We are a start-up building search and rescue machines, and a rescue team will take our first unit for field trials. We need a six-wheeled ground vehicle with an arm that finds a small payload in rubble and brings it back.

1. Volume is one vehicle a year. Parts and outside work should stay under €15,000, without the equipment in item 7.
2. At most 1,500 mm long and 800 mm high with the arm stowed. It must pass a 750 mm doorway even with its wheels turned.
3. At most 32 kg. Two people carry it, one at each end.
4. It drives at 1.5 m/s on level ground, climbs 20° in short bursts and turns round within 3 m. All six wheels stay down with a 40 mm ridge under the middle pair. The body clears the ground by 75 mm.
5. The arm holds 0.68 kg at 914 mm from its shoulder, swings it round on a 20° slope, and picks it off the ground beside the vehicle. It must know its pose when switched on.
6. With the power cut, the vehicle stays put on 20° and the arm keeps its load up. A bystander can stop all motion by hand while the computer keeps running.
7. It carries our equipment:
   - computer, 200 × 184 × 33 mm, M3 holes at 180 × 160 mm;
   - inertial unit, 1.1 kg, 116 mm tall, M4 holes at 92 × 128 mm;
   - satellite antenna, 100 mm disc, with a clear sky;
   - rangefinder, 100 mm square and 121 mm tall, and camera, 58 mm square with a 74 mm lens, both looking ahead.
8. It searches for 30 minutes per charge and charges without removing the batteries.
9. It works in dust, mud and splashes, not in heavy rain.
10. Our workshop mills, turns, welds, routes, cuts and folds sheet, and prints plastics. Suppliers nearby cast, mould, extrude, forge, cut gears, grind, heat-treat, wind springs and make circuit boards.

# The design

**What the slope and the doorway ask**

I size everything at the 32 kg limit. On 20° the vehicle pulls back with 32 × 9.81 × sin 20° = 107 N. At a 220 mm tyre that is 11.8 N m over all wheels, and about 13.4 N m with 5% rolling resistance. At the arm, the payload alone asks 0.68 × 9.81 × 0.914 = 6.1 N m of the shoulder. With the arm's own weight I estimate 15.5 N m.

The simplest six-wheeler skids round its turns. Four end wheels, each with 52 N on it and 375 mm from the middle, resist with 52 × 0.8 × 0.375 × 4 = 62 N m. On a 498 mm track that takes about 28 N m at the wheels, twice what the slope needs. So I steer. Steering only the front axle gives a swept circle of about 3.3 m. Steering both ends in opposite senses, with the inner wheel at about 29° and the outer at 22°, brings it to about 2.5 m.

**One shaft for six wheels**

Six hub motors would need six reducers, controllers and brakes. Instead, two 36 mm brushless motors drive one shaft along the centre line through a 2:1 spur stage, and a worm over each axle reduces by a further 20:1. A motor of 600 rpm/V gives 0.0159 N m/A, so at 20 A both give 2 × 0.318 × 40 × 0.7 = 17.8 N m at the wheels. At 10 A they give 8.9 N m. The first climbs the slope; the second is good for about 12° without a rest.

A two-start worm with a lead angle near 10° doesn't lock itself. A spring-applied brake of 1.3 N m on the rear worm therefore holds the shaft, and so all three axles, with 1.3 × 20 = 26 N m whenever current is off. Each axle is a locked spool. That scrubs the tyres in turns but needs no differential.

A beam axle would carry its gear case up and down and pull the shaft with it. I fix the cases and hang each wheel on two aluminium wishbones, 168 mm between joint centres. The half shaft has the same length between its joints and lies parallel, so it needs no sliding joint. Each wheel drops 17 mm and rises 48 mm on two bought oil shocks with 2 N/mm springs. The front springs are longer, 150 mm against 143 mm, because they carry turret and arm.

Each steering servo turns a pitman arm and two tie rods. Its rated 3.4 N m is just above the 3.2 N m at which I estimate the tyres skid; for short turns its torque limit allows 6.5 N m. A small bridge holds the arm's upper journal, so the servo's bearing doesn't take the tie rods alone.

**Three levels for the equipment**

The chassis carries drive, batteries and power board. Above it stands an aluminium pegboard with holes on a 20 mm grid, so the computer and converters can move as trials go on. The top deck carries arm, inertial unit and antenna, where the antenna sees the sky but for a strip behind the stowed arm. Rangefinder and camera stand on a mast over the front steering.

Carbon plate would be the stiff choice for the top deck. The price aim decides for 4 mm phenolic laminate, routed, with a 10 mm aluminium brace under the arm's base that leads its moment to the posts.

Price and volume also rule out tooling. Bulkheads, struts, wishbones, floors and frames are laser-cut aluminium, folded only where they must be. Housings, hub carriers and rims are printed in nylon powder, with bearing seats bored afterwards. Arm housings are filament prints, and where the links' bars are bolted, steel sleeves and limiters take the bolts' clamping. Only gear cases, joint heads, the turntable and a few small parts are milled. The worm wheels of axles and base, constant-velocity joints, shocks, tyres, servos, bearings and rod ends are bought.

For carrying, half of 32 kg is 157 N at the bumper, 255 mm from the end bulkhead: 40 N m over two struts. Each strut is 39 mm deep at its root, and its two screws, 25 mm apart, see about 800 N.

**An arm that folds flat and opens to 914 mm**

The links measure 406 and 433 mm, with 74 mm on to the grasp point. To stow, the elbow must turn through almost 180°. A servo of 4.1 N m can't hold 15.5 N m directly, and a leadscrew pushing a crank runs out of lever well before half a turn. So the screw's bronze nut pushes a steel rack, which rolls round a pinion fixed to the link before. With a 12.75 mm pitch radius and a 1.25 mm screw pitch the ratio is 2π × 12.75 / 1.25 = 64. At 22% efficiency and a 55% torque limit that gives 4.1 × 0.55 × 64 × 0.22 = 31.8 N m; I enter 31 N m as the peak and 19 N m as the rating. The tooth force is 15.5 / 0.01275 = 1,220 N, against thrust bearings of 3.4 kN. The screw's lead angle is about 3°, so friction holds the load. The price is speed: 3 to 4° a second.

The base turns through a 28:1 worm on two bearings 68 mm apart, which see 15.5 / 0.068 = 228 N from the arm. Absolute encoders at base, shoulder and elbow give the pose at switch-on.

**Leads, assembly and service**

Two 11.1 V, 5 Ah packs lie in parallel in the rear tray, each with its own fuse, and charge through a socket in the rear hood. Two stop buttons, on the top deck and in the rear hood, are to drop the relays of motors and servos while the computer's supply stays on. The servo bus climbs through the hollow base shaft and along the links, with slack at each joint. Many other leads run in covered ducts.

I build from the middle axle outward: bays, end axles, steering, wheel suspension, floors and trays, turret, bumpers, wheels. The pegboard follows, then the top deck with the arm on it. Each tray drops after four screws. A joint's drive tube slides back 8 mm to free its servo.

**Against the brief**

- Length: met, about 1,361 mm over the bumper screws. Stowed height: met, 684 mm.
- Doorway: met, about 675 mm at full lock with the suspension pushed up.
- Mass: to be tested. I enter 25 kg as a rough figure, but adding up the pieces gives about 28.7 kg.
- Carrying by the ends: to be tested.
- Speed: to be tested; 1.9 m/s unloaded.
- 20° climb: torque is there once the current limit for rubble is lifted; motor heating is to be tested.
- Turning within 3 m: 2.5 m by geometry; to be tested, because the locked axles scrub.
- 40 mm ridge: met. The middle wheels rise about 27 mm and the others drop 13 mm.
- Clearance: 84 mm under the skid plate's screws as drawn, against 75. At 32 kg the springs sink some 5 mm more and the tyres squash, so it has to be measured fully loaded; longer springs would raise it. The suspension hangs lower beside the wheels.
- 0.68 kg at 914 mm: 15.5 of 19 N m, to be tested.
- Swinging on 20°: 15.5 × sin 20° = 5.3 of 5.7 N m. That is thin, and to be tested.
- Ground pick-up: met. With the lower link swung over until it is level again, and the forearm straight down, the grasp point hangs 10 mm above the ground. The closing finger swings 16 mm past that point, so the arm has to grip some 7 mm higher.
- Pose at switch-on: met for base, shoulder and elbow, missed for the jaw. The jaw must first close to find its zero, and the wrist relies on its servo's own sensor, which is to be tested. The jaw can't close round a load, so it needs an absolute encoder at its pivot too. Where that fits has to be worked out, as the pivot's pin stands still and the fingers run 0.5 mm from the gripper's side plates.
- Parking without power: met, 26 against 11.8 N m.
- Arm holding without power: met at shoulder and elbow, where the screws' slope of tan 3.2° = 0.06 stays well under a thread friction of about 0.1. The worms of base and jaw have 0.07 and 0.08, too near the friction of greased teeth, so whether they creep under jolts must be settled before release. Missed at the wrist. The wrist has only its gears' drag, so an off-centre load may roll. Its spindle needs a friction ring; the drag has to be worked out, since the servo must turn against it.
- Hand stop with the computer running: not shown yet. Buttons and relays are in place, but the boards' circuit isn't in the model. It must cut the brake's coil too, and then be tried on a slope.
- Equipment: all of it is mounted. The stowed arm hides a strip of the antenna's sky, so reception is to be tested. That misses the clear sky asked for, but a mast above the folded arm would stand in its swing. Can you accept the hidden strip?
- 30 minutes: to be tested. 111 Wh at some 120 W, with a fifth kept back, gives about 45 minutes.
- Charging in place: met.
- Weather: missed for dust and mud; splashes are to be tested. The decks are open, so I varnish the boards, with their plugs masked. That leaves the plugs open to dust and mud, so the spaces under and over the pegboard need panels all round, also toward the axles, where the floor is open, and in plastic, as the radio receiver sits inside. The open holes in both decks above the middle axle need closing too; cooling is then to be tested. How the panels close round shocks and leads has to be worked out.
- Price: open against €15,000, as parts and outside work aren't costed; that must be done before release. Cut plate, prints, laminate and catalogue drive parts serve it.

Two weak spots remain. The brake has no hand release, so a vehicle with flat packs must be carried until a brake with a release lever is fitted. And one jammed wheel could draw the full 17.8 N m through a shaft joint rated at 12, so in rubble the controller holds each motor to 13 A, which gives 17.8 × 13 / 20 = 11.6 N m. The driver lifts this limit by radio for steep slopes, as 11.6 N m falls short of the 13.4 N m that 20° takes. A wheel that jams there can still overload its joint. Even 11.6 of 12 N m rests on an estimated efficiency and leaves out the motors' momentum. The joints must be replaced by ones rated well above 17.8 N m, and the half shafts checked with them.

Still open, and not yet in the model that follows:
- wrist, jaw, the worms' hold at base and jaw, stop circuit, shaft joints, brake lever, panels, the decks' open holes and the costing: these hold up its release;
- antenna: this waits for your answer and holds up nothing else.

design.py (build123d, millimetres) builds the pieces and their assembly, and ends with product, the parts list, where each made piece names the folder of its shop programs. Part 1 of 6:

FILE: design.py
"""Six-wheeled search and rescue vehicle with a folding arm, on three platforms."""

from contextlib import contextmanager
from functools import cache
from math import acos, asin, atan, atan2, cos, degrees, dist, hypot, pi, radians, sin, tan

from build123d import *


# Stations: x runs from an axle toward its bumper, y outward, z up from the ground
WHEELBASE = 375  # from axle to axle
HUB_Z, AXLE_Z = 110, 144  # of the wheels, and of the gear cases
TYRE_D, TYRE_W, LUG_H, LUGS = 220, 105, 8, 20
RIM_D, RIM_LIP_D, RIM_W, RIM_WALL, RIM_BLEND = 122, 130, 95, 1.6, 7
PIVOT_Y, WISHBONE = 44, 168  # the inner joints of wishbones and half shafts, and their length
RIDE = degrees(asin((HUB_Z - AXLE_Z) / WISHBONE))  # their slope as the vehicle stands
KINGPIN_Y = PIVOT_Y + WISHBONE * cos(radians(RIDE))
PIVOT_DZ = 34  # the wishbones lie so far above and below the half shaft
WISHBONE_T, WISHBONE_LEG, WISHBONE_TIP = 10, 12, WISHBONE - 16
BUSHES = {"pivot": (5, 7, 5, 11), "pitman": (8, 10, 5.5, 15)}  # flanged plain bushes: bore, outside, length and flange
BUSH_FLANGE, PIVOT_PLAY = 1, 0.15
DROOP, BUMP = -6, 16.5  # degrees from there: the wheel drops 17 and rises 48
SHOCK_TOP_Y, SHOCK_TOP_Z, SHOCK_ARM = 76, 271, 102
SHOCK_POST_L, SHOCK_POST_D, SHOCK_X = 42, 10, 26
SHOCK_COLLAR, SHOCK_SEAT = 36, 164  # the spring's ends, from the top eye
SPRING_D, SPRING_WIRE, SPRING_COILS = 18, 1.8, 12  # 2 N/mm
SPRING_FREE, FRONT_SPRING_FREE = 143, 150  # the front pairs carry turret and arm, so the vehicle stands level at a quarter of its travel
BUMP_STOP_D, BUMP_STOP_L = 12, 52  # inside each spring
TOWER_T, TOWER_FOOT_Z, TOWER_SCREW_Y, TOWER_SCREW_Z = 6, 206, 8, 214
STEER_ARM, STEER_OUT = 24, 30  # the tie rod's ball lies ahead of the kingpin and outside it, so the inner wheel turns further
TIE_DZ, TOE_DZ = 9, 4  # the inner balls over the axle, where the wheels don't steer as they rise
PITMAN_X, PITMAN_R, PITMAN_Y = 61, 24, 9
BRIDGE_T, BRIDGE_SPACER, BRIDGE_BOLTS = 4, 10, [(-7, -24), (-7, 24)]  # over the pitman, from its axis
PITMAN_POSE, PITMAN_LOCK = 12, 30
TIE_ROD, TOE_ROD, TOE_SPACER = 205, 165, 5
HUB_BEARINGS = (23, 41)  # along the wheel's axis from the kingpin
HEX_Y, HEX_L, HEX_AF, HEX_PIN = 47, 15, 17, 7.5  # 17 mm wheel hexagon
TYRE_Y, RIM_WEB = 40.5, 6
CV_D, CV_L, CV_BORE, CV_FLOOR, CV_PIN, CV_BALL = 16, 20, 8, 9, 15, 14  # constant-velocity joint

# Wheel drive
CASE_L, CASE_W, CASE_TOP, CASE_BORE = 80, 28, 58, 66
CASE_LEVELS = (53, -33)  # of its screws, from the axle
CASE_SCREWS = [(y, z) for y in (-8, 8) for z in CASE_LEVELS]
COVER_T, COVER_SCREW_R, COVER_RECESS, NIPPLE_X = 2, 36.5, (28, 62), -22
WORM_MODULE, WORM_STARTS, WORM_D, WORM_L, WHEEL_TEETH, WHEEL_W = 1.5, 2, 18, 30, 40, 12
WORM_RISE = 39.5
SHAFT_Z = AXLE_Z + WORM_RISE
WORM_END, WORM_PIN, WHEEL_PIN = 60, 54, 8.2
BRAKE_D, BRAKE_L, BRAKE_DISC, BRAKE_SCREW_R, BRAKE_SQUARE = 56, 16, (11, 13), 24, 12
PROP_X, PROP_D, COUPLING_L = 47, 14, 50
SPUR_TEETH, PINION_TEETH, SPUR_X, SPUR_W, MOTOR_ANGLE = 60, 30, 58, 8, 39  # module 1
MOTOR_SPAN = (SPUR_TEETH + PINION_TEETH) / 2
MOTORS = [(side * MOTOR_SPAN * sin(radians(MOTOR_ANGLE)), -MOTOR_SPAN * cos(radians(MOTOR_ANGLE))) for side in (-1, 1)]  # from the shaft
MOTOR_D, MOTOR_L, MOTOR_HOLES = 36, 70, 25  # 540 motor face
GUARD_H, MOTOR_PLATE_T = 23, 3
GUARD_SCREWS, MOTOR_PLATE_SCREWS, MOTOR_PLATE_TOP = [(-38, 13.5), (38, 13.5)], [(-45, -21), (0, -45.5), (45, -21)], -16  # from the shaft

# Chassis: u runs from the middle of a bay
BULKHEAD_T = 5
BAY_X = CASE_L / 2 + BULKHEAD_T
BAY_L = WHEELBASE - 2 * BAY_X
BAR, BAR_Y, BAR_Z = 10, 56, (118, 174)
BAR_HOLE_D, BAR_HOLES = 6, (10, 30, 40, 50, 60, 80, 105, 115)  # they lighten the bars, along their neutral plane
CABLE_Y, CABLE_Z, CABLE_SLOT = 27, 118, 7  # the way through the bulkheads; a lead is laid in from below, with its plugs on
EAR_Y, EAR_Z, EAR_TOP = 33, 203, 213  # the same, from above, in the end bulkheads
GROMMETS = {"bulkhead": (14, 10, 5), "tunnel": (22, 18, 1), "mast": (16, 12, 5), "deck": (35, 29, 1.5)}  # hole, bore and panel
FLOOR_Z, FLOOR_T, FLOOR_L, FLOOR_IN, FLOOR_OUT = 179, 2, 127, 40, 122
FLOOR_SCREWS = (20, 95)
FLOOR_UNIT_U, FLOOR_UNIT_SCREWS, FLOOR_UNIT_Y = 54, 54, 114
TRUSS_H, TRUSS_T = 24, 3
TRAY_Z, TRAY_T, TRAY_L, TRAY_SCREW_U = 109, 0.8, 236, 70
BELLY_T, LINER_T = 2, 0.5  # under each tray, and under the power board
TUNNEL_T, TUNNEL_L = 1, 220
WALL_T, WALL_U, MOTOR_WALL_U, WALL_SCREW_Y, WALL_NOTCH = 2.4, 105, -14, 44, (18, 152, 11)  # across the trays; a notch's y, floor and width
TUNNEL_Y, TUNNEL_U = 34, (-30, 85)  # the leads' holes, well beside the prop shaft
TUNNEL_HOLES = [(u, side * TUNNEL_Y) for u in TUNNEL_U for side in (-1, 1)]
CLIP_W, CLIP_BAND, CLIP_TAB = 9, 1, 5  # P-clips: width, band, and from the screw to the loop
FLOOR_CLIP = (120, 45.5)
CLEAT, CLEAT_L, CLEAT_HOLE = 12, 26, 17
PACK, PACK_PAD = (139, 47, 37), 4  # hard-case pack on foam
CLAMP_SCREWS = (150, 24)
PACK_FUSE, PACK_FUSE_AT = (40, 16, 14), (40, 30)  # its holder lies on the pack
CHARGE_FUSE, CHARGE_PORT = (16, 12, 21), (40, 6)  # its holder stands on the pack's end, over the charge port
POWER_BOARD, POWER_BOARD_U, POWER_BOARD_HOLES, POWER_STANDOFF = (110, 90), 45, (100, 80), 10
POWER_PLUGS = {"left pack": (-47, 22), "right pack": (-47, -22), "drive": (40, 27), "servos": (42, -21), "electronics": (42, -32), "switches": (29, -26.5),
               "top stop": (24, -18.5), "pack sense": (33, -40.5)}
MAIN_FUSE, BOARD_T = (-25.6, 13), 1.6

# Bumpers and sensor housings
STRUT, STRUT_Y, STRUT_Z = 10, BAR_Y, 131
STRUT_SCREWS, STRUT_KEEL, STRUT_WEB = (96, 121), 89, 7.5  # the root's two screws, its lower edge, and what stays beside its window
SKID_T, SKID_FLAT, SKID_ANGLE, SKID_RISE = 2.5, (38, 112), 30, (13, 32)  # under the steering servo: its flat, and the ramps toward axle and bumper
SKID_SCREWS = (-36, 42)  # from the outer bend, along flat and ramp
FRAME_Z, FRAME_T, FRAME_SCREWS = 136, 2.5, (102, 116, 185, 285)
CROSS_BAR_X, CROSS_BAR_W = 143, 14
LOOM_CLIP_Y, POD_CLIP_Y = 22, 110  # on the cross bar
BUMPER_Z, BUMPER_H, BUMPER_T = 102, 42, 2.5
BUMPER = [(146, 294), (183, 294), (300, 192)]  # the inner face, from its end to the nose
BUMPER_CLEATS = (30, 125)  # along the slanted face
HOOD_X, HOOD_W, HOOD_SONAR_Z = 203, 148, 58
HOOD_SIDE = [(0, 0), (65, 0), (74, 34), (82, 80), (0, 106)]
HOOD_SCREWS = [(x, y) for x in (8, 55) for y in (-68, 68)]
POD_AT, POD_SONAR_Z = (205, 213), 28
POD_SIDE = [(-35, 0), (16, 0), (25, 42), (22, 55), (-35, 55)]
POD_PLAN = [(-35, 30), (0, 50), (30, 36)]
POD_SCREWS = [(-28, -27), (-28, 27), (10, 0)]
HOUSING_WALL, SONAR_D, SONAR_L = 2, 18, 16
STOP_AT, ROCKER_AT, ROCKER_CUT, CHARGE_AT = (52, 42), (18, 40), (19.4, 13), (32, 16)  # in the far wall of the rear hood

# Turret
MAST_X, MAST_T, MAST_W, MAST_TOP, MAST_FOOT, ARCH_W, ARCH_Z = 79, 5, 108, 346, 45, 92, 186
MAST_FOOT_W, MAST_TAPER, MAST_BEND = 132, (160, 230), 7.5
MAST_CORNER, MAST_CLIP = (30, 12), (-44, 296)  # cut back for the camera's tail, and the clip of its leads
LIDAR_W, LIDAR_Z, LIDAR_SCREWS = 100, 198, [(y, z) for y in (-35, 35) for z in (11, 41)]
LIDAR_LEVELS = (51, 99, 121)  # tops of base, cone and window
PAN_X = MAST_X + MAST_T + LIDAR_W / 2
PAN_Z, PAN_H, PAN_D, PAN_FLOOR, PAN_SCREW_Y, PAN_SCREW_Z = 320, 25, 96, 4, 18, 11
PAN_ROOM, PAN_SPIGOT_BORE, PAN_CLAMP = 75, 54.4, 0.1  # the bearing's rings stand so far proud of seat and spigot
RETAINER_T, OUTER_RETAINER, INNER_RETAINER = 1.5, (PAN_D, 76), (69, PAN_SPIGOT_BORE)  # outside and bore
RETAINER_R, RETAINER_ANGLES = (44, 29.9), (30, 150, 210, 330)  # of their screws
CRADLE_W, CRADLE_H, CRADLE_WALL, CRADLE_FLOOR, CRADLE_FLOOR_X = 100, 43, 5, 4, 22
TILT_X, TILT_Z, CAMERA_Z = 8, 34, 53  # from the pan servo's horn; the axis lies near the camera's centre of weight, and the lens a little high, for room to tilt
TILT_RANGE = (-15, 25)  # the lens clears the drum, and the tail the mast
SADDLE_X, SADDLE_T, SADDLE_W, CAMERA_SCREWS = 50, 6, 89, 46
CAMERA_W, CAMERA_L, LENS_D, LENS_L, NECK_D, NECK_L = 58, 83, 74, 111, 42, 14

POST_D, POST_U, POST_Y, LOWER_POST, UPPER_POST = 16, 114, 102, 100, 60
POST_STUD_D, POST_STUD, POST_HOLLOWS = 12, 12, (77, 50)  # M12 x 1 joins each pair, and both are drilled hollow so far
POSTS = [(bay * WHEELBASE / 2 + u, y) for bay in (-1, 1) for u in (-POST_U, POST_U) for y in (-POST_Y, POST_Y)]
MIDDLE_DECK, PEG_PITCH, PEG_D = (794, 234, 1.5), 20, 3.4
MIDDLE_Z = FLOOR_Z + FLOOR_T + LOWER_POST
DECK_SLOT_X, DECK_SLOT_L, DECK_SLOT_Y, DECK_SLOT_EYE = 356, 62, 30, 16
DECK_PASS = (36, 0)  # where the cables pass both decks
TOP_DECK = (620, 224, 4)
DECK_POCKETS = [(size, (x, s * y)) for size, x, y in (((60, 56), 34, 58), ((90, 86), 134, 49), ((96, 62), 239, 61)) for s in (-1, 1)] + [((70, 104), (-60, 0))]  # underneath, away from the arm's load
DECK_POCKET_DEPTH = 2.5
BUTTON_POST, BUTTON_POST_AT, BUTTON_POST_SCREWS = (36, 36, 84), (-32, 92), (25, 25)  # beyond the inertial unit
BRACE_T, BRACE_W, BRACE_EYE, BRACE_INSET = 10, 5, 10, 12  # under the arm's base
TOP_Z = MIDDLE_Z + MIDDLE_DECK[2] + UPPER_POST + TOP_DECK[2]  # its upper face
COMPUTER, COMPUTER_AT, COMPUTER_SCREWS = (200, 184, 33), (-190, 0), (180, 160)
SWITCH, SWITCH_AT, SWITCH_SCREWS = (116, 112, 44), (-230, -20), (60, 80)
CONVERTER, CONVERTERS_AT, CONVERTER_SCREWS = (62, 100, 72), [(120, -30), (184, -30)], (40, 60)
REGULATOR, REGULATOR_AT, REGULATOR_SCREWS = (74, 70, 61), (254, -50), (60, 60)
STACK_BOARD, STACK_AT, STACK_HOLES, STACK_STANDOFF = (56, 92), (-140, -60), (40, 80), 25
STACK_PLUGS = {"5 V": (-20, 29), "receiver": (-20, 18), "throttle": (-20, 6), "front rangers": (-20, -7.5), "rear rangers": (-20, -21.2), "modem": (0, 37), "USB": (0, -39),
               "brake": (-20, -32.2), "servo supply": (20, 28), "arm": (20, 16), "base": (20, 6), "turret": (20, -4), "front steering": (20, -14), "rear steering": (20, -24),
               "pack sense": (9.5, 28)}
DUCT, DUCT_X, DUCT_Y, DUCT_SCREWS = (200, 25, 30), 160, 60, 160
DUCT_WALL, DUCT_BEAD, DUCT_COVER_T = 1.5, 0.5, 1.2
IMU, IMU_X, IMU_FLANGE_W, IMU_SCREWS = (108, 112, 116), -60, 140, (92, 128)
ANTENNA_X, ANTENNA_D, ANTENNA_SCREWS = 237, 100, 30

# Arm base: z from the top deck, x from the base's axis
BASE_X = -243
BOX_FROM, BOX_L, BOX_W, BOX_H, BOX_WALL, BOX_FLOOR = -26, 128, 104, 130, 3, 4
BOX_MID = BOX_FROM + BOX_L / 2
BOX_BOLTS = [(BOX_MID + x, y) for x in (-38, 38) for y in (-38, 38)]
BOX_POSTS = [(BOX_MID + x, y) for x in (-56, 56) for y in (-44, 44)]
BRACE_ENDS = [(x * (POST_U - BRACE_INSET) - WHEELBASE / 2 - BASE_X, y * (POST_Y - BRACE_INSET)) for x in (-1, 1) for y in (-1, 1)]
LID_T, LID_SCREWS = 10, (-2, 36, 74)
SHELF_Z, SHELF_T = 52, 10
BASE_MODULE, BASE_WORM_D, BASE_WORM_L, BASE_TEETH, BASE_GEAR_W = 1.25, 18, 16, 28, 10
BASE_WORM_Y, BASE_HORN_X, BASE_WORM_BEARINGS = 26.6, 36.5, (14, 20)  # each bearing lies so far to its side of the mesh
KEEPER_T, KEEPER_SCREWS = 2, [(11, -10), (-4, 15)]  # from the worm's axis
BASE_SET_SCREW_Z, BASE_SET_SEAT = 86.5, 1.5
RING_Z, RING_D, RING_H, READ_HEAD_SCREWS = 45, 30, 5, [(22, -9), (22, 9)]  # the base's encoder
TABLE_Z, TABLE_H, TABLE_SCREWS = 136, 15, (18, 34)
TABLE_PILOT = (20, 2)
SHOULDER_Z = 208

# Links: x from the joint's axis along the link
LINK_PITCH, ELBOW_OPEN = 1.5, 2.5
LOWER_LINK, ELBOW_RISE, FOREARM, GRASP = 406, 38, 433, 74  # 914 mm from the shoulder to the payload
SHOULDER_TRAVEL, ELBOW_TRAVEL, JAW_TRAVEL = 182, 175, 106
CHEEK_W, CHEEK_L, CHEEK_T, CHEEK_Y, CHEEK_BOLT_Z, CHEEK_BOLTS, SQUARE = 40, 57, 6, 13.5, 47, (-11, 11), 9
CHEEK_CORNER = 4
HEAD_H, HEAD_L, HEAD_NOSE, HEAD_Y, COVER_Y, CHANNEL_Y = 42, 77, 100, 13, 27, 6.5
HEAD_BORE, HEAD_BOLTS, HEAD_SCREWS = 17, (32, 68), [(22, 14), (95, -11), (95, 11)]
HEAD_DOWELS, SLEEVE_D = [(10, 17), (58, 15)], 6
LIMITER = (6, 9.5, 1)  # in the covers, round each bolt: outside, head and the head's height
HEAD_RING_R, HEAD_RING_HOLES, HEAD_SLOT = 11.5, 8, (18, 45, 3)  # round the pivot; from, to and depth in the block's top
ARM_BAR, ARM_BAR_WALL, ARM_BAR_Z, ARM_BAR_X = 10, 1.5, 10, 24
LINK_H = 2 * ARM_BAR_Z + ARM_BAR
LANE_Y = HEAD_Y + ARM_BAR / 2  # the bars; the cables lie between the far pair
LOWER_BAR_END, FOREARM_BAR_END, TAIL_BOLTS = 334.5, 348.5, (40, 22)  # the bolts lie so far before the end
JOINT_MODULE, JOINT_TEETH, JOINT_GEAR_W = 1.5, 17, 12
JOINT_R = JOINT_MODULE * JOINT_TEETH / 2
RACK_FROM, RACK_BACK, RACK_W, RACK_GAPS, NUT_X, NUT_L, NUT_TOP = -7, -18.5, 12.8, range(-1, 11), 62, 12, 6
PRONG = 5  # of the rack's fork, to each side of the nut
SCREW_D, SCREW_PITCH, SCREW_FROM, SCREW_PIN = 8, 1.25, 17, 121
THRUST_X, THRUST_T, THRUST_BORE, THRUST_SLOT, THRUST_BEARING = 87, 5, 8.1, 10.5, (8, 16, 5)
TUBE_X, TUBE_D, TUBE_WALL, TUBE_BORE = 114, 8, 1.6, 5  # its ends are reamed to that bore
TUBE_SLIDE, DRIFT_D = 8, 3  # with both pins drifted out it slides so far along the leadscrew, and frees the servo
HUB_PIN, HUB_CLEAR = 10, 5.5  # from a servo's horn to its hub's pin, and past the screw heads
SHOULDER_HORN_X, ELBOW_HORN_X, WRIST_HORN_X = 336, 350, 415
TIES = (140, 260)  # round the far bars of each link
TAIL_END, TAIL_FLOOR = 385, -19
WRIST_BEARINGS, WRIST_NOSE_D = (417, 427), 29
WRIST_SPACER_D, WRIST_SPACER_BORE, WRIST_SPACER_RELIEF = 22.8, 17.5, 1.5
PLUG_WAY = (11, 5)  # passes a three-way JST EH plug

# Gripper: x from the crescent's back, z across the mouth
CRESCENT_BACK, CRESCENT_TOP, CRESCENT_THROAT, CRESCENT_T, CORE_T = 20, 72, 40, 2, 20
CRESCENT_LIP = (60, 35)  # where the throat meets a horn
CRESCENT_SCREWS = [(34, side * z) for side in (-1, 1) for z in (40, 51, 62)]
GRIP_MODULE, GRIP_WORM_D, GRIP_WORM_L, GRIP_TEETH, GRIP_WHEEL_W = 0.8, 10, 10, 30, 9
GRIP_COLLAR, GRIP_WASHER, GRIP_JOURNAL = (12, 13.5), (8, 12, 1), 30  # from the servo's horn
GRIP_LEAD_Z = -21
WEBCAM_AT, WEBCAM_TAB, WEBCAM_SCREWS = (15, 4), 10.5, 16  # on the far crescent, so it rolls with the jaws
GRIP_HORN, GRIP_WORM_MID, JAW_AT, FINGER_T, FINGER_PIN_R = (15.5, -2), 21, (32.55, 19), 5, 6.5
FINGER_L, FINGER_W, FINGER_BOW, FINGER_BOW_AT, PAD_T = 57.5, 8, 29, (41.5, 11), 2  # from the jaw's pivot

# Bus servos: length, width, case height, axis from the near end, horn diameter and height, screw, face holes, side holes
SERVO = dict(l=46.5, w=28.5, h=34, axis=11.25, horn=20, lift=2, screw=2.5, face=[(x, y) for x in (8, -32) for y in (-11, 11)], side=[(x, z) for x in (0, -24) for z in (-13, -25)])
MINI = dict(l=34, w=20, h=23, axis=9.5, horn=16, lift=3, screw=2, face=[(x, y) for x in (7.5, -22.5) for y in (-8, 8)], side=[(x, -14.5) for x in (2, -17)])
LARGE = dict(l=58.5, w=33.5, h=44, axis=13.75, horn=26, lift=2, screw=2.5, face=[(x, y) for x in (10.5, -41.5) for y in (-13.5, 13.5)], side=[])
HORN_R, LARGE_HORN_R, MINI_WALL = 6, 9, 4  # four M2 holes, or M3 in the large horn; the wall under a mini servo's screws

PITCH = {2: 0.4, 2.5: 0.45, 3: 0.5, 4: 0.7, 5: 0.8, 6: 1, 8: 1.25, 12: 1}  # coarse, but for M12 x 1
CLEAR = {2: 2.4, 2.5: 2.9, 3: 3.4, 4: 4.5, 5: 5.5}
BEARINGS = {"6900": (10, 22, 6), "6801": (12, 21, 5), "6804": (20, 32, 7), "6703": (17, 23, 4), "6713": (65, 80, 7), "684": (4, 9, 4)}
METAL_PRESS, PLASTIC_PRESS = 0.01, 0.04  # a bearing's seat is so much smaller than its ring
K5 = 0.005  # and its journal so much larger than its bore
LEAD_IN = 0.5  # at the mouth of a seat
CLOSE_M4 = 4.2  # for the bolts that carry a link's moment
BACKLASH, FINE_BACKLASH = 0.1, 0.05
PRINT_FIT = 0.3  # room a side in printed pockets
X, Y, Z = Vector(1, 0, 0), Vector(0, 1, 0), Vector(0, 0, 1)
FROM_BASE, FROM_TOP = (Align.CENTER, Align.CENTER, Align.MIN), (Align.CENTER, Align.CENTER, Align.MAX)


# Features that many pieces share


def on(point, out=Z, x=None):
    """A place at point, whose z axis looks along out."""
    return Plane(origin=point, z_dir=out, x_dir=x if x is not None else (Y if abs(Vector(out).X) > 0.9 else X)).location


def seat_for(bearing, press=METAL_PRESS):
    return round(BEARINGS[bearing][1] - press, 2)


def grid(size, at=(0, 0)):
    """The four corners of a rectangular hole pattern."""
    return [(at[0] + i * size[0] / 2, at[1] + j * size[1] / 2) for i in (-1, 1) for j in (-1, 1)]


def ring(radius, count, start=0):
    return [(radius * cos(radians(start + 360 * k / count)), radius * sin(radians(start + 360 * k / count))) for k in range(count)]


def both_sides(half):
    """An outline that is symmetric about the x axis, from its upper half."""
    return [*half, *[(x, -y) for x, y in reversed(half) if y]]


def both_ways(half):
    """An outline that is symmetric about the y axis, from its right half."""
    return [*half, *[(-x, y) for x, y in reversed(half)]]


def outline(points, radius=0, plane=Plane.XY):
    """A polygon, with its corners rounded."""
    with BuildSketch(plane) as sketch:
        with BuildLine():
            Polyline(*points, close=True)
        make_face()
        if radius:
            fillet(sketch.vertices(), radius)
    return sketch.sketch


def bow(centre, inside, outside, start, end):
    """The part of a ring between two radii and two angles."""
    with BuildSketch() as sketch:
        with BuildLine():
            inner, outer = CenterArc(centre, inside, start, end - start), CenterArc(centre, outside, start, end - start)
            Line(inner @ 0, outer @ 0)
            Line(inner @ 1, outer @ 1)
        make_face()
    return sketch.sketch


def block(xs, ys, zs, mode=Mode.ADD):
    """A box between two values on each axis."""
    with Locations((sum(xs) / 2, sum(ys) / 2, sum(zs) / 2)):
        Box(*(abs(b - a) for a, b in (xs, ys, zs)), mode=mode)


def boss(places, d, height):
    with Locations(*places):
        Cylinder(d / 2, height, align=FROM_BASE)


def bore(places, d, depth):
    with Locations(*places):
        Cylinder(d / 2, depth, align=FROM_TOP, mode=Mode.SUBTRACT)


def led_in_bore(places, d, depth):
    """A seat with a chamfer at its mouth."""
    bore(places, d, depth)
    with Locations(*places):
        Cone(d / 2, d / 2 + LEAD_IN, LEAD_IN, align=FROM_TOP, mode=Mode.SUBTRACT)


def tapped(places, d, depth):
    """Blind threads; the core hole runs three pitches further."""
    bore(places, d, depth)
    bore(places, round(d - PITCH[d], 2), depth + 3 * PITCH[d])


def countersunk(places, d, depth):
    """Clearance holes for ISO 10642 screws."""
    bore(places, CLEAR[d], depth)
    with Locations(*places):
        Cone(CLEAR[d] / 2, 1.12 * d, 1.12 * d - CLEAR[d] / 2, align=FROM_TOP, mode=Mode.SUBTRACT)


def sockets(places, size=(14, 8)):
    with Locations(*places):
        Box(*size, 6, align=FROM_TOP, mode=Mode.SUBTRACT)


def steps(start, *lands, edge=0.3):
    """The (radius, z) line of a turned surface from lands (diameter, end), with its outer corners chamfered."""
    line, z = [], start
    for k, (d, end) in enumerate(lands):
        r = d / 2
        before, after = lands[k - 1][0] / 2 if k else 0, lands[k + 1][0] / 2 if k + 1 < len(lands) else 0
        line += [(r - edge, z), (r, z + edge)] if r - before > edge > 0 else [(r, z)]
        line += [(r, end - edge), (r - edge, end)] if r - after > edge > 0 else [(r, end)]
        z = end
    return line


def bored(start, end, d, edge=0.3):
    """The (radius, z) line of a through bore with a lead-in at each mouth."""
    return [(d / 2 + edge, start), (d / 2, start + edge), (d / 2, end - edge), (d / 2 + edge, end)]


def turned(outside, inside=None, mode=Mode.ADD):
    """Revolves the section between two (radius, z) lines about z."""
    inside = inside or [(0, outside[0][1]), (0, outside[-1][1])]
    revolve(outline([*outside, *reversed(inside)], plane=Plane.XZ), Axis.Z, mode=mode)


def lead_angle(module, starts, d):
    return degrees(asin(module * starts / d))


def tip_d(module, teeth, helix=0):
    return round(module * teeth / cos(radians(helix)) + 2 * module, 2)


def gear_face(module, teeth, backlash, helix=0, taller=0):
    """Involute teeth of 20 degrees, with one tooth on +x."""
    r = module * teeth / 2 / cos(radians(helix))
    pressure = atan(tan(radians(20)) / cos(radians(helix)))
    base, root, tip = r * cos(pressure), r - 1.25 * module, tip_d(module, teeth, helix) / 2 + taller
    low = max(base, root)
    involute = lambda angle: tan(angle) - angle
    half = lambda radius: pi / 2 / teeth - backlash / 2 / r + involute(pressure) - involute(acos(min(base / radius, 1)))
    polar = lambda radius, angle: Vector(radius * cos(angle), radius * sin(angle))
    flank = [low + (tip - low) * f for f in (0, 0.2, 0.55, 1)]
    edges = []
    for k in range(teeth):
        mid, gap = 2 * pi * k / teeth, pi * (2 * k + 1) / teeth
        for side in (-1, 1):
            edges.append(Edge.make_spline([polar(radius, mid + side * half(radius)) for radius in flank]))
            if low > root:
                edges.append(Edge.make_line(polar(root, mid + side * half(low)), polar(low, mid + side * half(low))))
        edges.append(Edge.make_three_point_arc(polar(tip, mid - half(tip)), polar(tip, mid), polar(tip, mid + half(tip))))
        edges.append(Edge.make_three_point_arc(polar(root, mid + half(low)), polar(root, gap), polar(root, 2 * gap - mid - half(low))))
    face = Face(Wire(edges))
    return face if face.normal_at().Z > 0 else -face


def gear_teeth(module, teeth, start, width, backlash=BACKLASH, helix=0, taller=0):
    """A toothed disc; helical teeth are right-handed and lie on +x at half their width."""
    face = Pos(0, 0, start) * gear_face(module, teeth, backlash, helix, taller)
    if not helix:
        return Solid.extrude(face, (0, 0, width))
    twist = degrees(2 * width * sin(radians(helix)) / (module * teeth))
    return Solid.extrude_linear_with_rotation(Rot(0, 0, -twist / 2) * face, (0, 0, start), (0, 0, width), twist)


def throated_teeth(module, teeth, width, helix, span):
    """A worm wheel's rim about z = 0, hollowed round a worm at span. Its flanks stay plain helical."""
    rim = gear_teeth(module, teeth, -width / 2, width, helix=helix, taller=0.4 * module)
    return (rim - Solid.make_torus(span, span - tip_d(module, teeth, helix) / 2).rotate(Axis.Z, 180 / teeth)).solid()


def worm_lead(module, starts, d):
    return pi * module * starts / cos(radians(lead_angle(module, starts, d)))


def worm_groove_floor(module):
    return round(pi * module / 2 - 2.5 * module * tan(radians(20)) + 0.04, 2)


def worm_thread(module, starts, d, length):
    """A right-handed worm about z = 0, with a groove centred on +x."""
    lead, root, past = worm_lead(module, starts, d), d / 2 - 1.25 * module, d / 2 + module + 0.2
    floor = worm_groove_floor(module) / 2
    mouth = floor + (past - root) * tan(radians(20))
    section = outline([(root, -floor), (past, -mouth), (past, mouth), (root, floor)], plane=Plane.XZ)
    groove = Solid.sweep(section.face(), Wire([Edge.make_helix(lead, lead, d / 2)]), is_frenet=True)
    worm = Solid.make_cylinder(d / 2 + module, length, Plane.XY.offset(-length / 2)).rotate(Axis.Z, 50)
    turns = int(length / lead / 2) + 2
    for start in range(starts):
        for k in range(-turns, turns):
            worm = worm - Pos(0, 0, (k + start / starts) * lead) * groove
    return worm.solid()


def shock_foot(swing=0):
    """(y, z) of the lower eye, with the wishbones swung up so far."""
    return PIVOT_Y + SHOCK_ARM * cos(radians(RIDE + swing)), AXLE_Z - PIVOT_DZ + SHOCK_ARM * sin(radians(RIDE + swing))


def shock_length(swing):
    return dist(shock_foot(swing), (SHOCK_TOP_Y, SHOCK_TOP_Z))


def servo_pocket(servo, place, open_side=0, reach=0):
    """The room for a servo whose horn lies at place, open for reach on one broad side."""
    w = servo["w"] / 2
    ys = (-w, w + reach) if open_side > 0 else (-w - reach, w) if open_side < 0 else (-w - PRINT_FIT, w + PRINT_FIT)
    with Locations(place):
        block((servo["axis"] - servo["l"] - PRINT_FIT, servo["axis"] + PRINT_FIT), ys, (-servo["lift"] - servo["h"] - PRINT_FIT, -servo["lift"] + PRINT_FIT), Mode.SUBTRACT)


def side_screws(servo, place, side, wall):
    """Where the screws that hold a servo by one broad side bear, outside a wall."""
    return [place * on((x, side * (servo["w"] / 2 + wall), z), side * Y) for x, z in servo["side"]]


def face_screws(servo, place, wall, back=False):
    """Where the screws that hold a servo by its front or its back bear, outside a wall."""
    z = -servo["lift"] - servo["h"] - wall if back else wall - servo["lift"]
    return [place * on((x, y, z), -Z if back else Z) for x, y in servo["face"]]


# Wheel drive

WORM_ANGLE = lead_angle(WORM_MODULE, WORM_STARTS, WORM_D)
COVER_SCREWS = ring(COVER_SCREW_R, 3, 30)
LUG_X = (TOWER_T / 2, TOWER_T / 2 + 10)


@cache
def make_gear_case():
    """The axle runs along z, the worm along x. It is filled with polyglycol worm gear grease through the nipple, and closed by sealed bearings and liquid gasket.."""
    half, side = CASE_L / 2, CASE_W / 2
    lug_top = TOWER_SCREW_Z - AXLE_Z + 7
    with BuildPart() as case:
        with BuildSketch() as profile:
            add(outline([(-half, -half), (half, -half), (half, CASE_TOP), (LUG_X[1], CASE_TOP), (LUG_X[1], lug_top), (LUG_X[0], lug_top), (LUG_X[0], CASE_TOP), (-half, CASE_TOP)]))
            fillet([v for v in profile.vertices() if v.Y == CASE_TOP and abs(v.X) < half], 5.5)
            Circle(CASE_BORE / 2, mode=Mode.SUBTRACT)
        extrude(amount=side, both=True)
        led_in_bore([on((s * half, WORM_RISE, 0), s * X) for s in (-1, 1)], seat_for("6900"), half)
        bore([on((NIPPLE_X, CASE_TOP, 0), Y)], 6, CASE_TOP - WORM_RISE)
        tapped([on((x, y, s * side), s * Z) for x, y in COVER_SCREWS for s in (-1, 1)], 3, 7)
        tapped([on((s * half, z, y), s * X) for y, z in CASE_SCREWS for s in (-1, 1)], 4, 9)
        bore([on((LUG_X[1], TOWER_SCREW_Z - AXLE_Z, y), X) for y in (-TOWER_SCREW_Y, TOWER_SCREW_Y)], 5, 10)
    return case.part


COVER_SEAT, COVER_R = -1.5, seat_for("6900") / 2  # where the axle's bearing begins, and its seat
COVER_OUTSIDE = steps(COVER_SEAT, (CASE_BORE - 0.06, 0), (CASE_L - 1, COVER_T), (28, 6))
COVER_INSIDE = [(COVER_R + 0.3, COVER_SEAT), (COVER_R, COVER_SEAT + 0.3), (COVER_R, COVER_SEAT + 6), (9, COVER_SEAT + 6), (9, 6)]


@cache
def make_case_cover():
    """Centred by its spigot."""
    with BuildPart() as cover:
        turned(COVER_OUTSIDE, COVER_INSIDE)
        turned([(COVER_RECESS[1] / 2, z) for z in (COVER_SEAT, 0)], [(COVER_RECESS[0] / 2, z) for z in (COVER_SEAT, 0)], Mode.SUBTRACT)
        bore([(x, y, COVER_T) for x, y in ring(COVER_SCREW_R, 3)], CLEAR[3], COVER_T)
    return cover.part


WORM_OUTSIDE = steps(-WORM_END, (7.98, -41), (10 + K5, -34), (13.5, -WORM_L / 2), (WORM_D + 2 * WORM_MODULE, WORM_L / 2), (13.5, 34), (10 + K5, 41), (7.98, WORM_END))


@cache
def make_drive_worm():
    """Two starts."""
    thread = worm_thread(WORM_MODULE, WORM_STARTS, WORM_D, WORM_L)
    with BuildPart() as worm:
        turned([p for p in WORM_OUTSIDE if p[0] < WORM_D / 2])
        add(thread)
        bore([on((5, 0, z), X) for z in (-WORM_PIN, WORM_PIN)], 3, 10)
    return worm.part


BULKHEAD_BORE = 18  # holds the worm's bearing by its outer ring
CAP_OUTSIDE = steps(-4, (BULKHEAD_BORE + 0.06, 0), (22, WORM_END - BAY_X + 4), edge=0.5)
CAP_BORE, CAP_DEPTH = 12, WORM_END - BAY_X + 6


@cache
def make_worm_cap():
    """Pressed into the front bulkhead up to its collar, over the worm's free end.."""
    with BuildPart() as cap:
        turned(CAP_OUTSIDE)
        bore([on((0, 0, CAP_OUTSIDE[0][1]), -Z)], CAP_BORE, CAP_DEPTH)
    return cap.part


BRAKE_SCREWS = ring(BRAKE_SCREW_R, 3, 30)
BRAKE_HUB_L = 2 * (WORM_END - WORM_PIN)
BRAKE_HUB_OUTSIDE = steps(-BRAKE_HUB_L / 2, (16, BRAKE_HUB_L / 2), edge=1)


@cache
def make_brake_hub():
    """Pinned to the rear worm's free end."""
    with BuildPart() as hub:
        turned(BRAKE_HUB_OUTSIDE, bored(-BRAKE_HUB_L / 2, BRAKE_HUB_L / 2, 8))
        Box(BRAKE_SQUARE, BRAKE_SQUARE, BRAKE_HUB_L, mode=Mode.INTERSECT)
        bore([on((BRAKE_SQUARE / 2, 0, 0), X)], 3, BRAKE_SQUARE)
    return hub.part


AXLE_END = PIVOT_Y - CV_FLOOR - 0.5
AXLE_OUTSIDE = steps(-AXLE_END, (CV_BORE - 0.02, CV_L - PIVOT_Y), (10 + K5, PIVOT_Y - CV_L), (CV_BORE - 0.02, AXLE_END))


@cache
def make_axle_shaft():
    """A locked spool.."""
    with BuildPart() as shaft:
        turned(AXLE_OUTSIDE)
        bore([on((0, 5, s * (PIVOT_Y - CV_PIN)), Y) for s in (-1, 1)], 3, 10)
        bore([on((6, 0, WHEEL_PIN), X)], 3, 12)
    return shaft.part


PROP_NECK = (WHEELBASE - COUPLING_L) / 2 - PROP_X
PROP_OUTSIDE = steps(0, (PROP_D, PROP_NECK), (9.98, PROP_NECK + 20))
PROP_SOCKET, PROP_HOLLOW = WORM_END - PROP_X + 2, (7.8, 88)


@cache
def make_prop_shaft():
    with BuildPart() as shaft:
        turned(PROP_OUTSIDE)
        bore([on((0, 0, 0), -Z)], 8, PROP_SOCKET)
        bore([on((0, 0, 0), -Z)], *PROP_HOLLOW)
        bore([on((8, 0, WORM_PIN - PROP_X), X)], 3, 16)
    return shaft.part


SPUR_HUB, SPUR_HUB_D = 10, 22
SPUR_OUTSIDE = steps(-SPUR_HUB, (SPUR_HUB_D, 1))
SPUR_BORE = bored(-SPUR_HUB, SPUR_W, PROP_D)


@cache
def make_spur_gear():
    teeth = gear_teeth(1, SPUR_TEETH, 0, SPUR_W)
    with BuildPart() as gear:
        turned(SPUR_OUTSIDE)
        add(teeth)
        turned(SPUR_BORE, mode=Mode.SUBTRACT)
        bore([on((12, 0, WORM_PIN - SPUR_X), X)], 3, 24)
    return gear.part


PINION_HUB, PINION_HUB_D = 8, 16
PINION_OUTSIDE = steps(-PINION_HUB, (PINION_HUB_D, 1))
PINION_BORE = bored(-PINION_HUB, SPUR_W, 5)


@cache
def make_motor_pinion():
    """A set screw bears on the flat of the motor's shaft.."""
    teeth = gear_teeth(1, PINION_TEETH, 0, SPUR_W)
    with BuildPart() as pinion:
        turned(PINION_OUTSIDE)
        add(teeth)
        turned(PINION_BORE, mode=Mode.SUBTRACT)
        bore([on((PINION_HUB_D / 2, 0, -PINION_HUB / 2), X)], 4, PINION_HUB_D / 2)
    return pinion.part


def guard_outline():
    with BuildSketch() as sketch:
        Circle(SPUR_TEETH / 2 + 6)
        with Locations(*MOTORS):
            Circle(PINION_TEETH / 2 + 5.5)
        with Locations(*GUARD_SCREWS):
            Circle(6)
        with Locations(*MOTOR_PLATE_SCREWS[::2]):
            Circle(4.8)
        add(outline([(0, 0), (MOTORS[0][0], MOTORS[0][1] - 17), (MOTORS[1][0], MOTORS[1][1] - 17)]))
    return sketch.sketch


@cache
def make_gear_guard():
    """Walls the spur stage in."""
    back = GUARD_H + MOTOR_PLATE_T
    with BuildPart() as guard:
        extrude(guard_outline(), back, dir=Z)
        bore([(0, 0, GUARD_H)], SPUR_TEETH + 6, GUARD_H)
        bore([(x, y, GUARD_H) for x, y in MOTORS], PINION_TEETH + 5, GUARD_H)
        block((-60, 60), (-60, MOTOR_PLATE_TOP + PRINT_FIT), (GUARD_H, back), Mode.SUBTRACT)
        bore([(0, 0, back)], PROP_D + 4, MOTOR_PLATE_T)
        bore([(x, y, back) for x, y in GUARD_SCREWS + MOTOR_PLATE_SCREWS], CLEAR[4], back)
    return guard.part


@cache
def make_motor_plate():
    """540 motor faces. Its clearance holes set the mesh."""
    with BuildPart() as plate:
        extrude(guard_outline(), MOTOR_PLATE_T, dir=Z)
        block((-60, 60), (MOTOR_PLATE_TOP, 60), (0, MOTOR_PLATE_T), Mode.SUBTRACT)
        bore([(x, y, MOTOR_PLATE_T) for x, y in MOTORS], 13.2, MOTOR_PLATE_T)
        bore([(x, y, MOTOR_PLATE_T) for x, y in MOTOR_PLATE_SCREWS], CLEAR[4], MOTOR_PLATE_T)
        countersunk([on((x + s * MOTOR_HOLES / 2, y, 0), -Z) for x, y in MOTORS for s in (-1, 1)], 3, MOTOR_PLATE_T)
    return plate.part


HALF_SHAFT = WISHBONE - 2 * CV_FLOOR - 1
HALF_SHAFT_OUTSIDE = steps(-HALF_SHAFT / 2, (CV_BORE, HALF_SHAFT / 2), edge=LEAD_IN)  # bright bar, 8 h9


@cache
def make_half_shaft():
    """As long between its joints as the wishbones, and parallel to them, so it needs no plunge.."""
    with BuildPart() as shaft:
        turned(HALF_SHAFT_OUTSIDE)
        bore([on((5, 0, s * (WISHBONE / 2 - CV_PIN)), X) for s in (-1, 1)], 3, 10)
    return shaft.part


STUB_END = HEX_Y + HEX_L + 18
STUB_THREAD = (HEX_Y + HEX_L + 2, STUB_END)
STUB_OUTSIDE = steps(CV_FLOOR + 0.5, (CV_BORE - 0.02, CV_L), (13.5, HUB_BEARINGS[0]), (10 + K5, HEX_Y + HEX_L - 0.5), (8, STUB_END))


@cache
def make_stub_axle():
    """z runs from the kingpin."""
    with BuildPart() as axle:
        turned(STUB_OUTSIDE)
        bore([on((6, 0, z), X) for z in (CV_PIN, HEX_Y + HEX_PIN)], 3, 12)
    return axle.part


HUB_SPACER = (HUB_BEARINGS[0] + BEARINGS["6900"][2], HUB_BEARINGS[1])
HUB_SPACER_OUTSIDE, HUB_SPACER_BORE = steps(HUB_SPACER[0], (13.8, HUB_SPACER[1]), edge=0.2), 10.1


@cache
def make_hub_spacer():
    """Between the inner rings, so that the wheel nut doesn't load the balls.."""
    with BuildPart() as spacer:
        turned(HUB_SPACER_OUTSIDE, bored(*HUB_SPACER, HUB_SPACER_BORE))
    return spacer.part


HEX_NOSE = [(6.45, 0), (6.75, 0.3), (6.75, 1.5), (10, 1.5)]


@cache
def make_hex_hub():
    """17 mm wheel hexagon.."""
    with BuildPart() as hub:
        with BuildSketch(Plane.XY.offset(HEX_NOSE[2][1])):
            RegularPolygon(HEX_AF / 2, 6, major_radius=False)
        extrude(amount=HEX_L - HEX_NOSE[2][1])
        turned(HEX_NOSE[:3])
        turned(bored(0, HEX_L, 10), mode=Mode.SUBTRACT)
        bore([on((0, 9, HEX_PIN), Y)], 3, 18)
    return hub.part


@cache
def make_rim():
    """Dished, with a ribbed boss for the hexagon; z runs from the kingpin."""
    r, inner, outer, web = RIM_D / 2, TYRE_Y - RIM_W / 2, TYRE_Y + RIM_W / 2, HEX_Y + HEX_L + RIM_WEB
    with BuildPart() as rim:
        section = [(r, inner), (r, outer), (RIM_LIP_D / 2, outer), (RIM_LIP_D / 2, outer + 2), (r - 1, outer + 2), (48, web + 7), (41, web + 6), (36, web), (4.2, web),
                   (4.2, web - 18), (14, web - 18), (14, web - 2.5), (37.2, web - 2.5), (42.2, web + 3.7), (49.3, web + 4.7), (r - RIM_WALL, web + 17), (r - RIM_WALL, inner)]
        with BuildSketch(Plane.XZ) as profile:
            add(outline(section))
            fillet([v for v in profile.vertices() if 30 < v.X < 50], RIM_BLEND)
        revolve(axis=Axis.Z)
        rib = extrude(outline([(13, web - 16), (r - 1, web - 6), (r - 1, web + 18), (49, web + 5.5), (42, web + 4.5), (37, web - 1), (13, web - 1)], plane=Plane.XZ), 1.2, both=True, mode=Mode.PRIVATE)
        with PolarLocations(0, 6):
            add(rib)
        with BuildSketch(Plane.XY.offset(web - RIM_WEB)):
            RegularPolygon(HEX_AF / 2 + 0.15, 6, major_radius=False)
        extrude(amount=-20, mode=Mode.SUBTRACT)
    return rim.part


# Suspension and steering

WISHBONE_ROOT = CASE_L / 2 - BUSH_FLANGE - PIVOT_PLAY


def wishbone(outside, inside):
    """Pivots about x and reaches along y; a rod end screws into its tip."""
    root = WISHBONE_ROOT
    half = [(6, WISHBONE_TIP), *outside, (root, 10), (root, -6), (root - WISHBONE_LEG, -6), (root - WISHBONE_LEG, 7), *inside]
    with BuildPart() as arm:
        extrude(outline(both_ways(half), 2), WISHBONE_T / 2, both=True)
        bore([on((s * root, 0, 0), s * X) for s in (-1, 1)], 4, WISHBONE_LEG)
        tapped([on((0, WISHBONE_TIP, 0), Y)], 6, 16)
    return arm.part


@cache
def make_lower_wishbone():
    seat = SHOCK_POST_L / 2
    arm = wishbone([(6, WISHBONE_TIP - 18), (seat, SHOCK_ARM + 7), (seat, SHOCK_ARM - 9)], [(30, 14), (12.5, SHOCK_ARM - 8), (6, SHOCK_ARM - 5), (4, SHOCK_ARM + 18)])
    with BuildPart() as lower:
        add(arm)
        tapped([on((s * seat, SHOCK_ARM, 0), s * X) for s in (-1, 1)], 4, 9.2)
    return lower.part


@cache
def make_upper_wishbone():
    """Slim where it passes between the shocks.."""
    arm = wishbone([(6, 132), (4.5, 126), (6, 84), (12, 62)], [(29, 14), (4, 63)])
    with BuildPart() as upper:
        add(arm)
    return upper.part


BALL_W = 8  # of a rod end
FORK_GAP, FORK_H = 13, 23  # of the knuckle's steering arm

@cache
def make_knuckle():
    """The kingpin is z, the wheel's axis y."""
    seat, (inner, outer), width = PIVOT_DZ - BALL_W / 2, HUB_BEARINGS, BEARINGS["6900"][2]
    with BuildPart() as knuckle:
        extrude(outline(both_sides([(inner, 0), (inner, 13), (inner - 5, 18), (-7, 18), (-7, seat - 2), (20, seat - 2), (outer, 13)])[1:], 1.5, Plane.YZ), 7, both=True)
        extrude(outline([(0, inner), (STEER_ARM + 7, inner), (STEER_ARM + 7, STEER_OUT + 6), (12, outer + width), (0, outer + width)], 4), FORK_H / 2, both=True)
        block((14.5, 2 * STEER_ARM), (0, outer + width), (-FORK_GAP / 2, FORK_GAP / 2), Mode.SUBTRACT)
        boss([on((STEER_ARM, STEER_OUT, s * BALL_W / 2), s * Z) for s in (-1, 1)], 8.5, (FORK_GAP - BALL_W) / 2)
        boss([on((0, inner, 0), Y)], 30, outer + width - inner)
        boss([on((0, 0, s * (seat - 2)), s * Z) for s in (-1, 1)], 8.5, 2)
        led_in_bore([on((0, inner, 0), -Y), on((0, outer + width, 0), Y)], seat_for("6900", PLASTIC_PRESS), width)
        bore([on((0, outer, 0), Y)], 19, outer - inner)
        bore([(0, 0, seat)], 6, 2 * seat)  # for M5 heat-set inserts
        bore([(STEER_ARM, STEER_OUT, FORK_H / 2)], 5.1, FORK_H)
    return knuckle.part


PITMAN_Z, PITMAN_UNDER, PITMAN_BOSS = FRAME_Z + SERVO["lift"], 5, 2
PITMAN_H = AXLE_Z + TIE_DZ - BALL_W / 2 - PITMAN_Z
BRIDGE_Z = FRAME_Z + FRAME_T + BRIDGE_SPACER
PITMAN_TOP = BRIDGE_Z + BRIDGE_T + 1 - PITMAN_Z  # of its journal


@cache
def make_pitman_arm():
    """Stands on a servo's horn."""
    under, top, balls = PITMAN_UNDER, PITMAN_H - PITMAN_BOSS, [(PITMAN_R, y) for y in (-PITMAN_Y, PITMAN_Y)]
    with BuildPart() as arm:
        with BuildSketch(Plane.XY.offset(under)):
            add(outline(both_sides([(-13, 11.8), (PITMAN_R + 6, PITMAN_Y + 6)]), 6))
        extrude(amount=top - under)
        boss([(0, 0, 0)], LARGE["horn"] - 1, under)
        boss([(x, y, top) for x, y in balls], 8.5, PITMAN_BOSS)
        boss([(0, 0, top)], BUSHES["pitman"][0] - 0.05, PITMAN_TOP - top)
        chamfer(arm.edges().sort_by(Axis.Z)[-1], LEAD_IN)
        bore([(x, y, PITMAN_H) for x, y in balls], 5, PITMAN_H)
        countersunk([(x, y, top) for x, y in ring(LARGE_HORN_R, 4)], 3, top)
    return arm.part


@cache
def make_pitman_bridge():
    """Holds the bush of the pitman's journal.."""
    x, y = BRIDGE_BOLTS[1]
    with BuildPart() as bridge:
        extrude(outline(both_sides([(x - 6, y + 6), (x + 5, y + 6), (10, 6)]), 4), BRIDGE_T, dir=Z)
        led_in_bore([on((0, 0, 0), -Z)], BUSHES["pitman"][1], BRIDGE_T)
        bore([(*spot, BRIDGE_T) for spot in BRIDGE_BOLTS], CLEAR[5], BRIDGE_T)
    return bridge.part


@cache
def make_shock_tower():
    """x runs across the vehicle, y up from the ground."""
    y, z = SHOCK_TOP_Y, SHOCK_TOP_Z
    half = [(18, TOWER_FOOT_Z + 1), (30, z - 38), (y + 10, z - 10), (y + 10, z + 8), (y - 14, z + 8), (30, z - 2)]
    with BuildPart() as tower:
        extrude(outline(both_ways(half), 4), TOWER_T, dir=Z)
        extrude(outline(both_ways([(13, z - 47), (24, z - 31), (y - 14, z - 13), (y - 18, z - 3), (30, z - 11)]), 4), TOWER_T, dir=Z, mode=Mode.SUBTRACT)
        bore([(s * y, z, TOWER_T) for s in (-1, 1)], SHOCK_POST_D, TOWER_T)
        bore([(s * TOWER_SCREW_Y, TOWER_SCREW_Z, TOWER_T) for s in (-1, 1)], CLEAR[5], TOWER_T)
    return tower.part


POST_THREAD = 10
SHOCK_POST_OUTSIDE = steps(-SHOCK_POST_L / 2, (SHOCK_POST_D - 0.5, -TOWER_T / 2), (SHOCK_POST_D + 0.04, TOWER_T / 2), (SHOCK_POST_D + 2, TOWER_T / 2 + 2), (SHOCK_POST_D - 0.5, SHOCK_POST_L / 2))


@cache
def make_shock_post():
    """Pressed into the tower up to its collar."""
    with BuildPart() as post:
        turned(SHOCK_POST_OUTSIDE)
        tapped([on((0, 0, s * SHOCK_POST_L / 2), s * Z) for s in (-1, 1)], 4, POST_THREAD)
    return post.part


@cache
def make_spring():
    with BuildPart() as spring:
        boss([(0, 0, 0)], SPRING_D, SHOCK_SEAT - SHOCK_COLLAR)
        bore([on((0, 0, 0), -Z)], SPRING_D - 2 * SPRING_WIRE, SHOCK_SEAT - SHOCK_COLLAR)
    return spring.part


# Chassis

PIVOT_BUSHES = [on((s * PIVOT_Y, AXLE_Z + dz, 0), -Z) for s in (-1, 1) for dz in (-PIVOT_DZ, PIVOT_DZ)]


BULKHEAD_WAIST = [(BAR_Y + 7, AXLE_Z - 16), (BAR_Y - 5, AXLE_Z - 8)]
BAR_EDGE = [(BAR_Y + 7, AXLE_Z - 45), *BULKHEAD_WAIST, (BAR_Y - 5, AXLE_Z + 18), (BAR_Y + 7, AXLE_Z + 23), (BAR_Y + 7, AXLE_Z + 38)]
BULKHEAD_WINDOW = [(y, AXLE_Z + z) for y, z in ((14, -16), (26, -4), (26, 12), (14, 24))]  # behind the gear case, where the plate bears least
EARS = [(s * EAR_Y, EAR_Z) for s in (-1, 1)]


def bulkhead(half, screws):
    """x runs across the vehicle, y up from the ground; z = 0 lies on the gear case. It twists between the case's screws and those at its sides."""
    t = BULKHEAD_T
    with BuildPart() as plate:
        extrude(outline(both_ways(half), 3), t, dir=Z)
        bore([(0, SHAFT_Z, t)], BULKHEAD_BORE, t)
        countersunk([(y, AXLE_Z + z, t) for y, z in CASE_SCREWS], 4, t)
        led_in_bore(PIVOT_BUSHES, BUSHES["pivot"][1], t)
        countersunk([on((s * BAR_Y, z, 0), -Z) for s in (-1, 1) for z in screws], 5, t)
    return plate.part


def lead_slots(spots, align):
    """Grommet holes, each with a slot to the edge."""
    bore([(*spot, BULKHEAD_T) for spot in spots], GROMMETS["bulkhead"][0], BULKHEAD_T)
    with Locations(*spots):
        Box(CABLE_SLOT, 30, BULKHEAD_T, align=(Align.CENTER, align, Align.MIN), mode=Mode.SUBTRACT)


@cache
def make_motor_bulkhead():
    """On each side of the middle axle: it passes the packs' leads, and closes the gear guard or holds the toe links.."""
    blank = bulkhead([*BAR_EDGE, (42, AXLE_Z + CASE_TOP + 2)], BAR_Z)
    with BuildPart() as plate:
        add(blank)
        bore([(y, SHAFT_Z + z, BULKHEAD_T) for y, z in GUARD_SCREWS + MOTOR_PLATE_SCREWS], 4, BULKHEAD_T)
        bore([(s * PIVOT_Y, AXLE_Z + TOE_DZ, BULKHEAD_T) for s in (-1, 1)], 5, BULKHEAD_T)
        extrude(outline(both_ways([(CASE_W / 2 - 3, AXLE_Z), (CASE_W / 2 - 3, AXLE_Z + 24)]), 4), BULKHEAD_T, dir=Z, mode=Mode.SUBTRACT)  # the gear case closes it
        lead_slots([(s * CABLE_Y, CABLE_Z) for s in (-1, 1)], Align.MAX)
    return plate.part


@cache
def make_bulkhead():
    """Between an end axle and its bay.."""
    blank = bulkhead([*BAR_EDGE, (17, AXLE_Z + CASE_TOP + 2)], BAR_Z)
    with BuildPart() as plate:
        add(blank)
        extrude(outline(both_ways(BULKHEAD_WINDOW), 4), BULKHEAD_T, dir=Z, mode=Mode.SUBTRACT)
    return plate.part


@cache
def make_end_bulkhead():
    """Carries the struts, and is unbroken between them and the gear case. Its ears hold the leads to the bumper."""
    ear = [(BAR_Y - 5, AXLE_Z + 42), (EAR_Y + 12, EAR_TOP), (EAR_Y - 13, EAR_TOP), (EAR_Y - 15, AXLE_Z + CASE_TOP + 2)]
    blank = bulkhead([(BAR_Y + 7, STRUT_KEEL), *BULKHEAD_WAIST, *ear], STRUT_SCREWS)
    with BuildPart() as plate:
        add(blank)
        for s in (-1, 1):
            extrude(outline([(s * y, AXLE_Z + z) for y, z in ((6, -12), (22, -12), (37, 4), (37, 24), (20, 30), (6, 18))], 4), BULKHEAD_T, dir=Z, mode=Mode.SUBTRACT)
        bore([(y, SHAFT_Z + z, BULKHEAD_T) for y, z in BRAKE_SCREWS], 3, BULKHEAD_T)
        lead_slots(EARS, Align.MIN)
    return plate.part


@cache
def make_chassis_bar():
    with BuildPart() as bar:
        Box(BAY_L, BAR, BAR)
        tapped([on((s * BAY_L / 2, 0, 0), s * X) for s in (-1, 1)], 5, 13)
        bore([(s * u, 0, BAR / 2) for s in (-1, 1) for u in FLOOR_SCREWS], CLEAR[4], BAR)
        bore([on((s * TRAY_SCREW_U, BAR / 2, 0), Y) for s in (-1, 1)], 4, BAR)
        bore([on((s * u, BAR / 2, 0), Y) for u in BAR_HOLES for s in (-1, 1)], BAR_HOLE_D, BAR)
    return bar.part


@cache
def make_floor_plate():
    """A quarter of a bay's floor; turned over, it serves the other hand."""
    with BuildPart() as plate:
        extrude(outline([(0.3, FLOOR_IN), (FLOOR_L, FLOOR_IN), (FLOOR_L, FLOOR_OUT), (0.3, FLOOR_OUT)], 1.5), FLOOR_T, dir=Z)
        bore([(u, BAR_Y, FLOOR_T) for u in FLOOR_SCREWS] + [(*FLOOR_CLIP, FLOOR_T)], CLEAR[4], FLOOR_T)
        bore([(POST_U, POST_Y, FLOOR_T)], CLEAR[5], FLOOR_T)
        bore([(FLOOR_UNIT_U + s * FLOOR_UNIT_SCREWS / 2, FLOOR_UNIT_Y, FLOOR_T) for s in (-1, 1)], CLEAR[3], FLOOR_T)
    return plate.part


@cache
def make_truss():
    """The crossed bay lies toward the middle axle, at -x; y = 0 is the top edge."""
    top, low, start, end = -3, 5 - TRUSS_H, -104, 12
    mid, level = (start + end) / 2, (top + low) / 2
    windows = [[(start, top - 1.5), (start, low + 1.5), (mid - 12, level)], [(end, top - 1.5), (end, low + 1.5), (mid + 12, level)],
               [(start + 12, top), (end - 12, top), (mid, level + 1.7)], [(start + 12, low), (end - 12, low), (mid, level - 1.7)]]
    with BuildPart() as truss:
        with BuildSketch():
            with Locations((0, -TRUSS_H / 2)):
                RectangleRounded(2 * FLOOR_L, TRUSS_H, 2)
            for window in windows:
                add(outline(window, 0.6), mode=Mode.SUBTRACT)
            with Locations(*[(u, level) for u in (32, 62, 92)]):
                RectangleRounded(16, 10, 2, mode=Mode.SUBTRACT)
        extrude(amount=TRUSS_T)
        bore([(s * POST_U, -CLEAT / 2, TRUSS_T) for s in (-1, 1)], CLEAR[4], TRUSS_T)
    return truss.part


@cache
def make_cleat():
    """Joins two plates at a right angle, for the trusses and the bumpers.."""
    with BuildPart() as cleat:
        Box(CLEAT, CLEAT, CLEAT_L, align=FROM_TOP)
        tapped([(0, 0, 0)], 4, 9)
        bore([on((CLEAT / 2, 0, -CLEAT_HOLE), X)], CLEAR[5], CLEAT)
    return cleat.part


def bent_section(face, t, plane, radius=None):
    """A sheet's section from the line of its inner face, which turns left at each bend; the usual inside radius is t."""
    with BuildSketch(plane) as section:
        with BuildLine():
            FilletPolyline(*face, radius=radius or t)
            offset(amount=t, side=Side.RIGHT)
        make_face()
    return section.sketch


TRAY_Y, TUNNEL_Z = BAR_Y + BAR / 2, BAR_Z[1] - BAR / 2 - TUNNEL_T
TRAY_FACE = [(-TRAY_Y, FLOOR_Z - 0.2), (-TRAY_Y, TRAY_Z + TRAY_T), (TRAY_Y, TRAY_Z + TRAY_T), (TRAY_Y, FLOOR_Z - 0.2)]


@cache
def make_tray():
    """Closes a bay from below; four screws let it down with the packs or the power board."""
    with BuildPart() as tray:
        extrude(bent_section(TRAY_FACE, TRAY_T, Plane.YZ), TRAY_L / 2, both=True)
        bore([on((u, s * (TRAY_Y + TRAY_T), BAR_Z[0]), s * Y) for u in (-TRAY_SCREW_U, TRAY_SCREW_U) for s in (-1, 1)], CLEAR[4], TRAY_T)
        bore([(x, y, TRAY_Z + TRAY_T) for x, y in grid(POWER_BOARD_HOLES, (POWER_BOARD_U, 0))], CLEAR[3], TRAY_T)
        bore([(x, y, TRAY_Z + TRAY_T) for x, y in grid(CLAMP_SCREWS)], CLEAR[4], TRAY_T)
    return tray.part
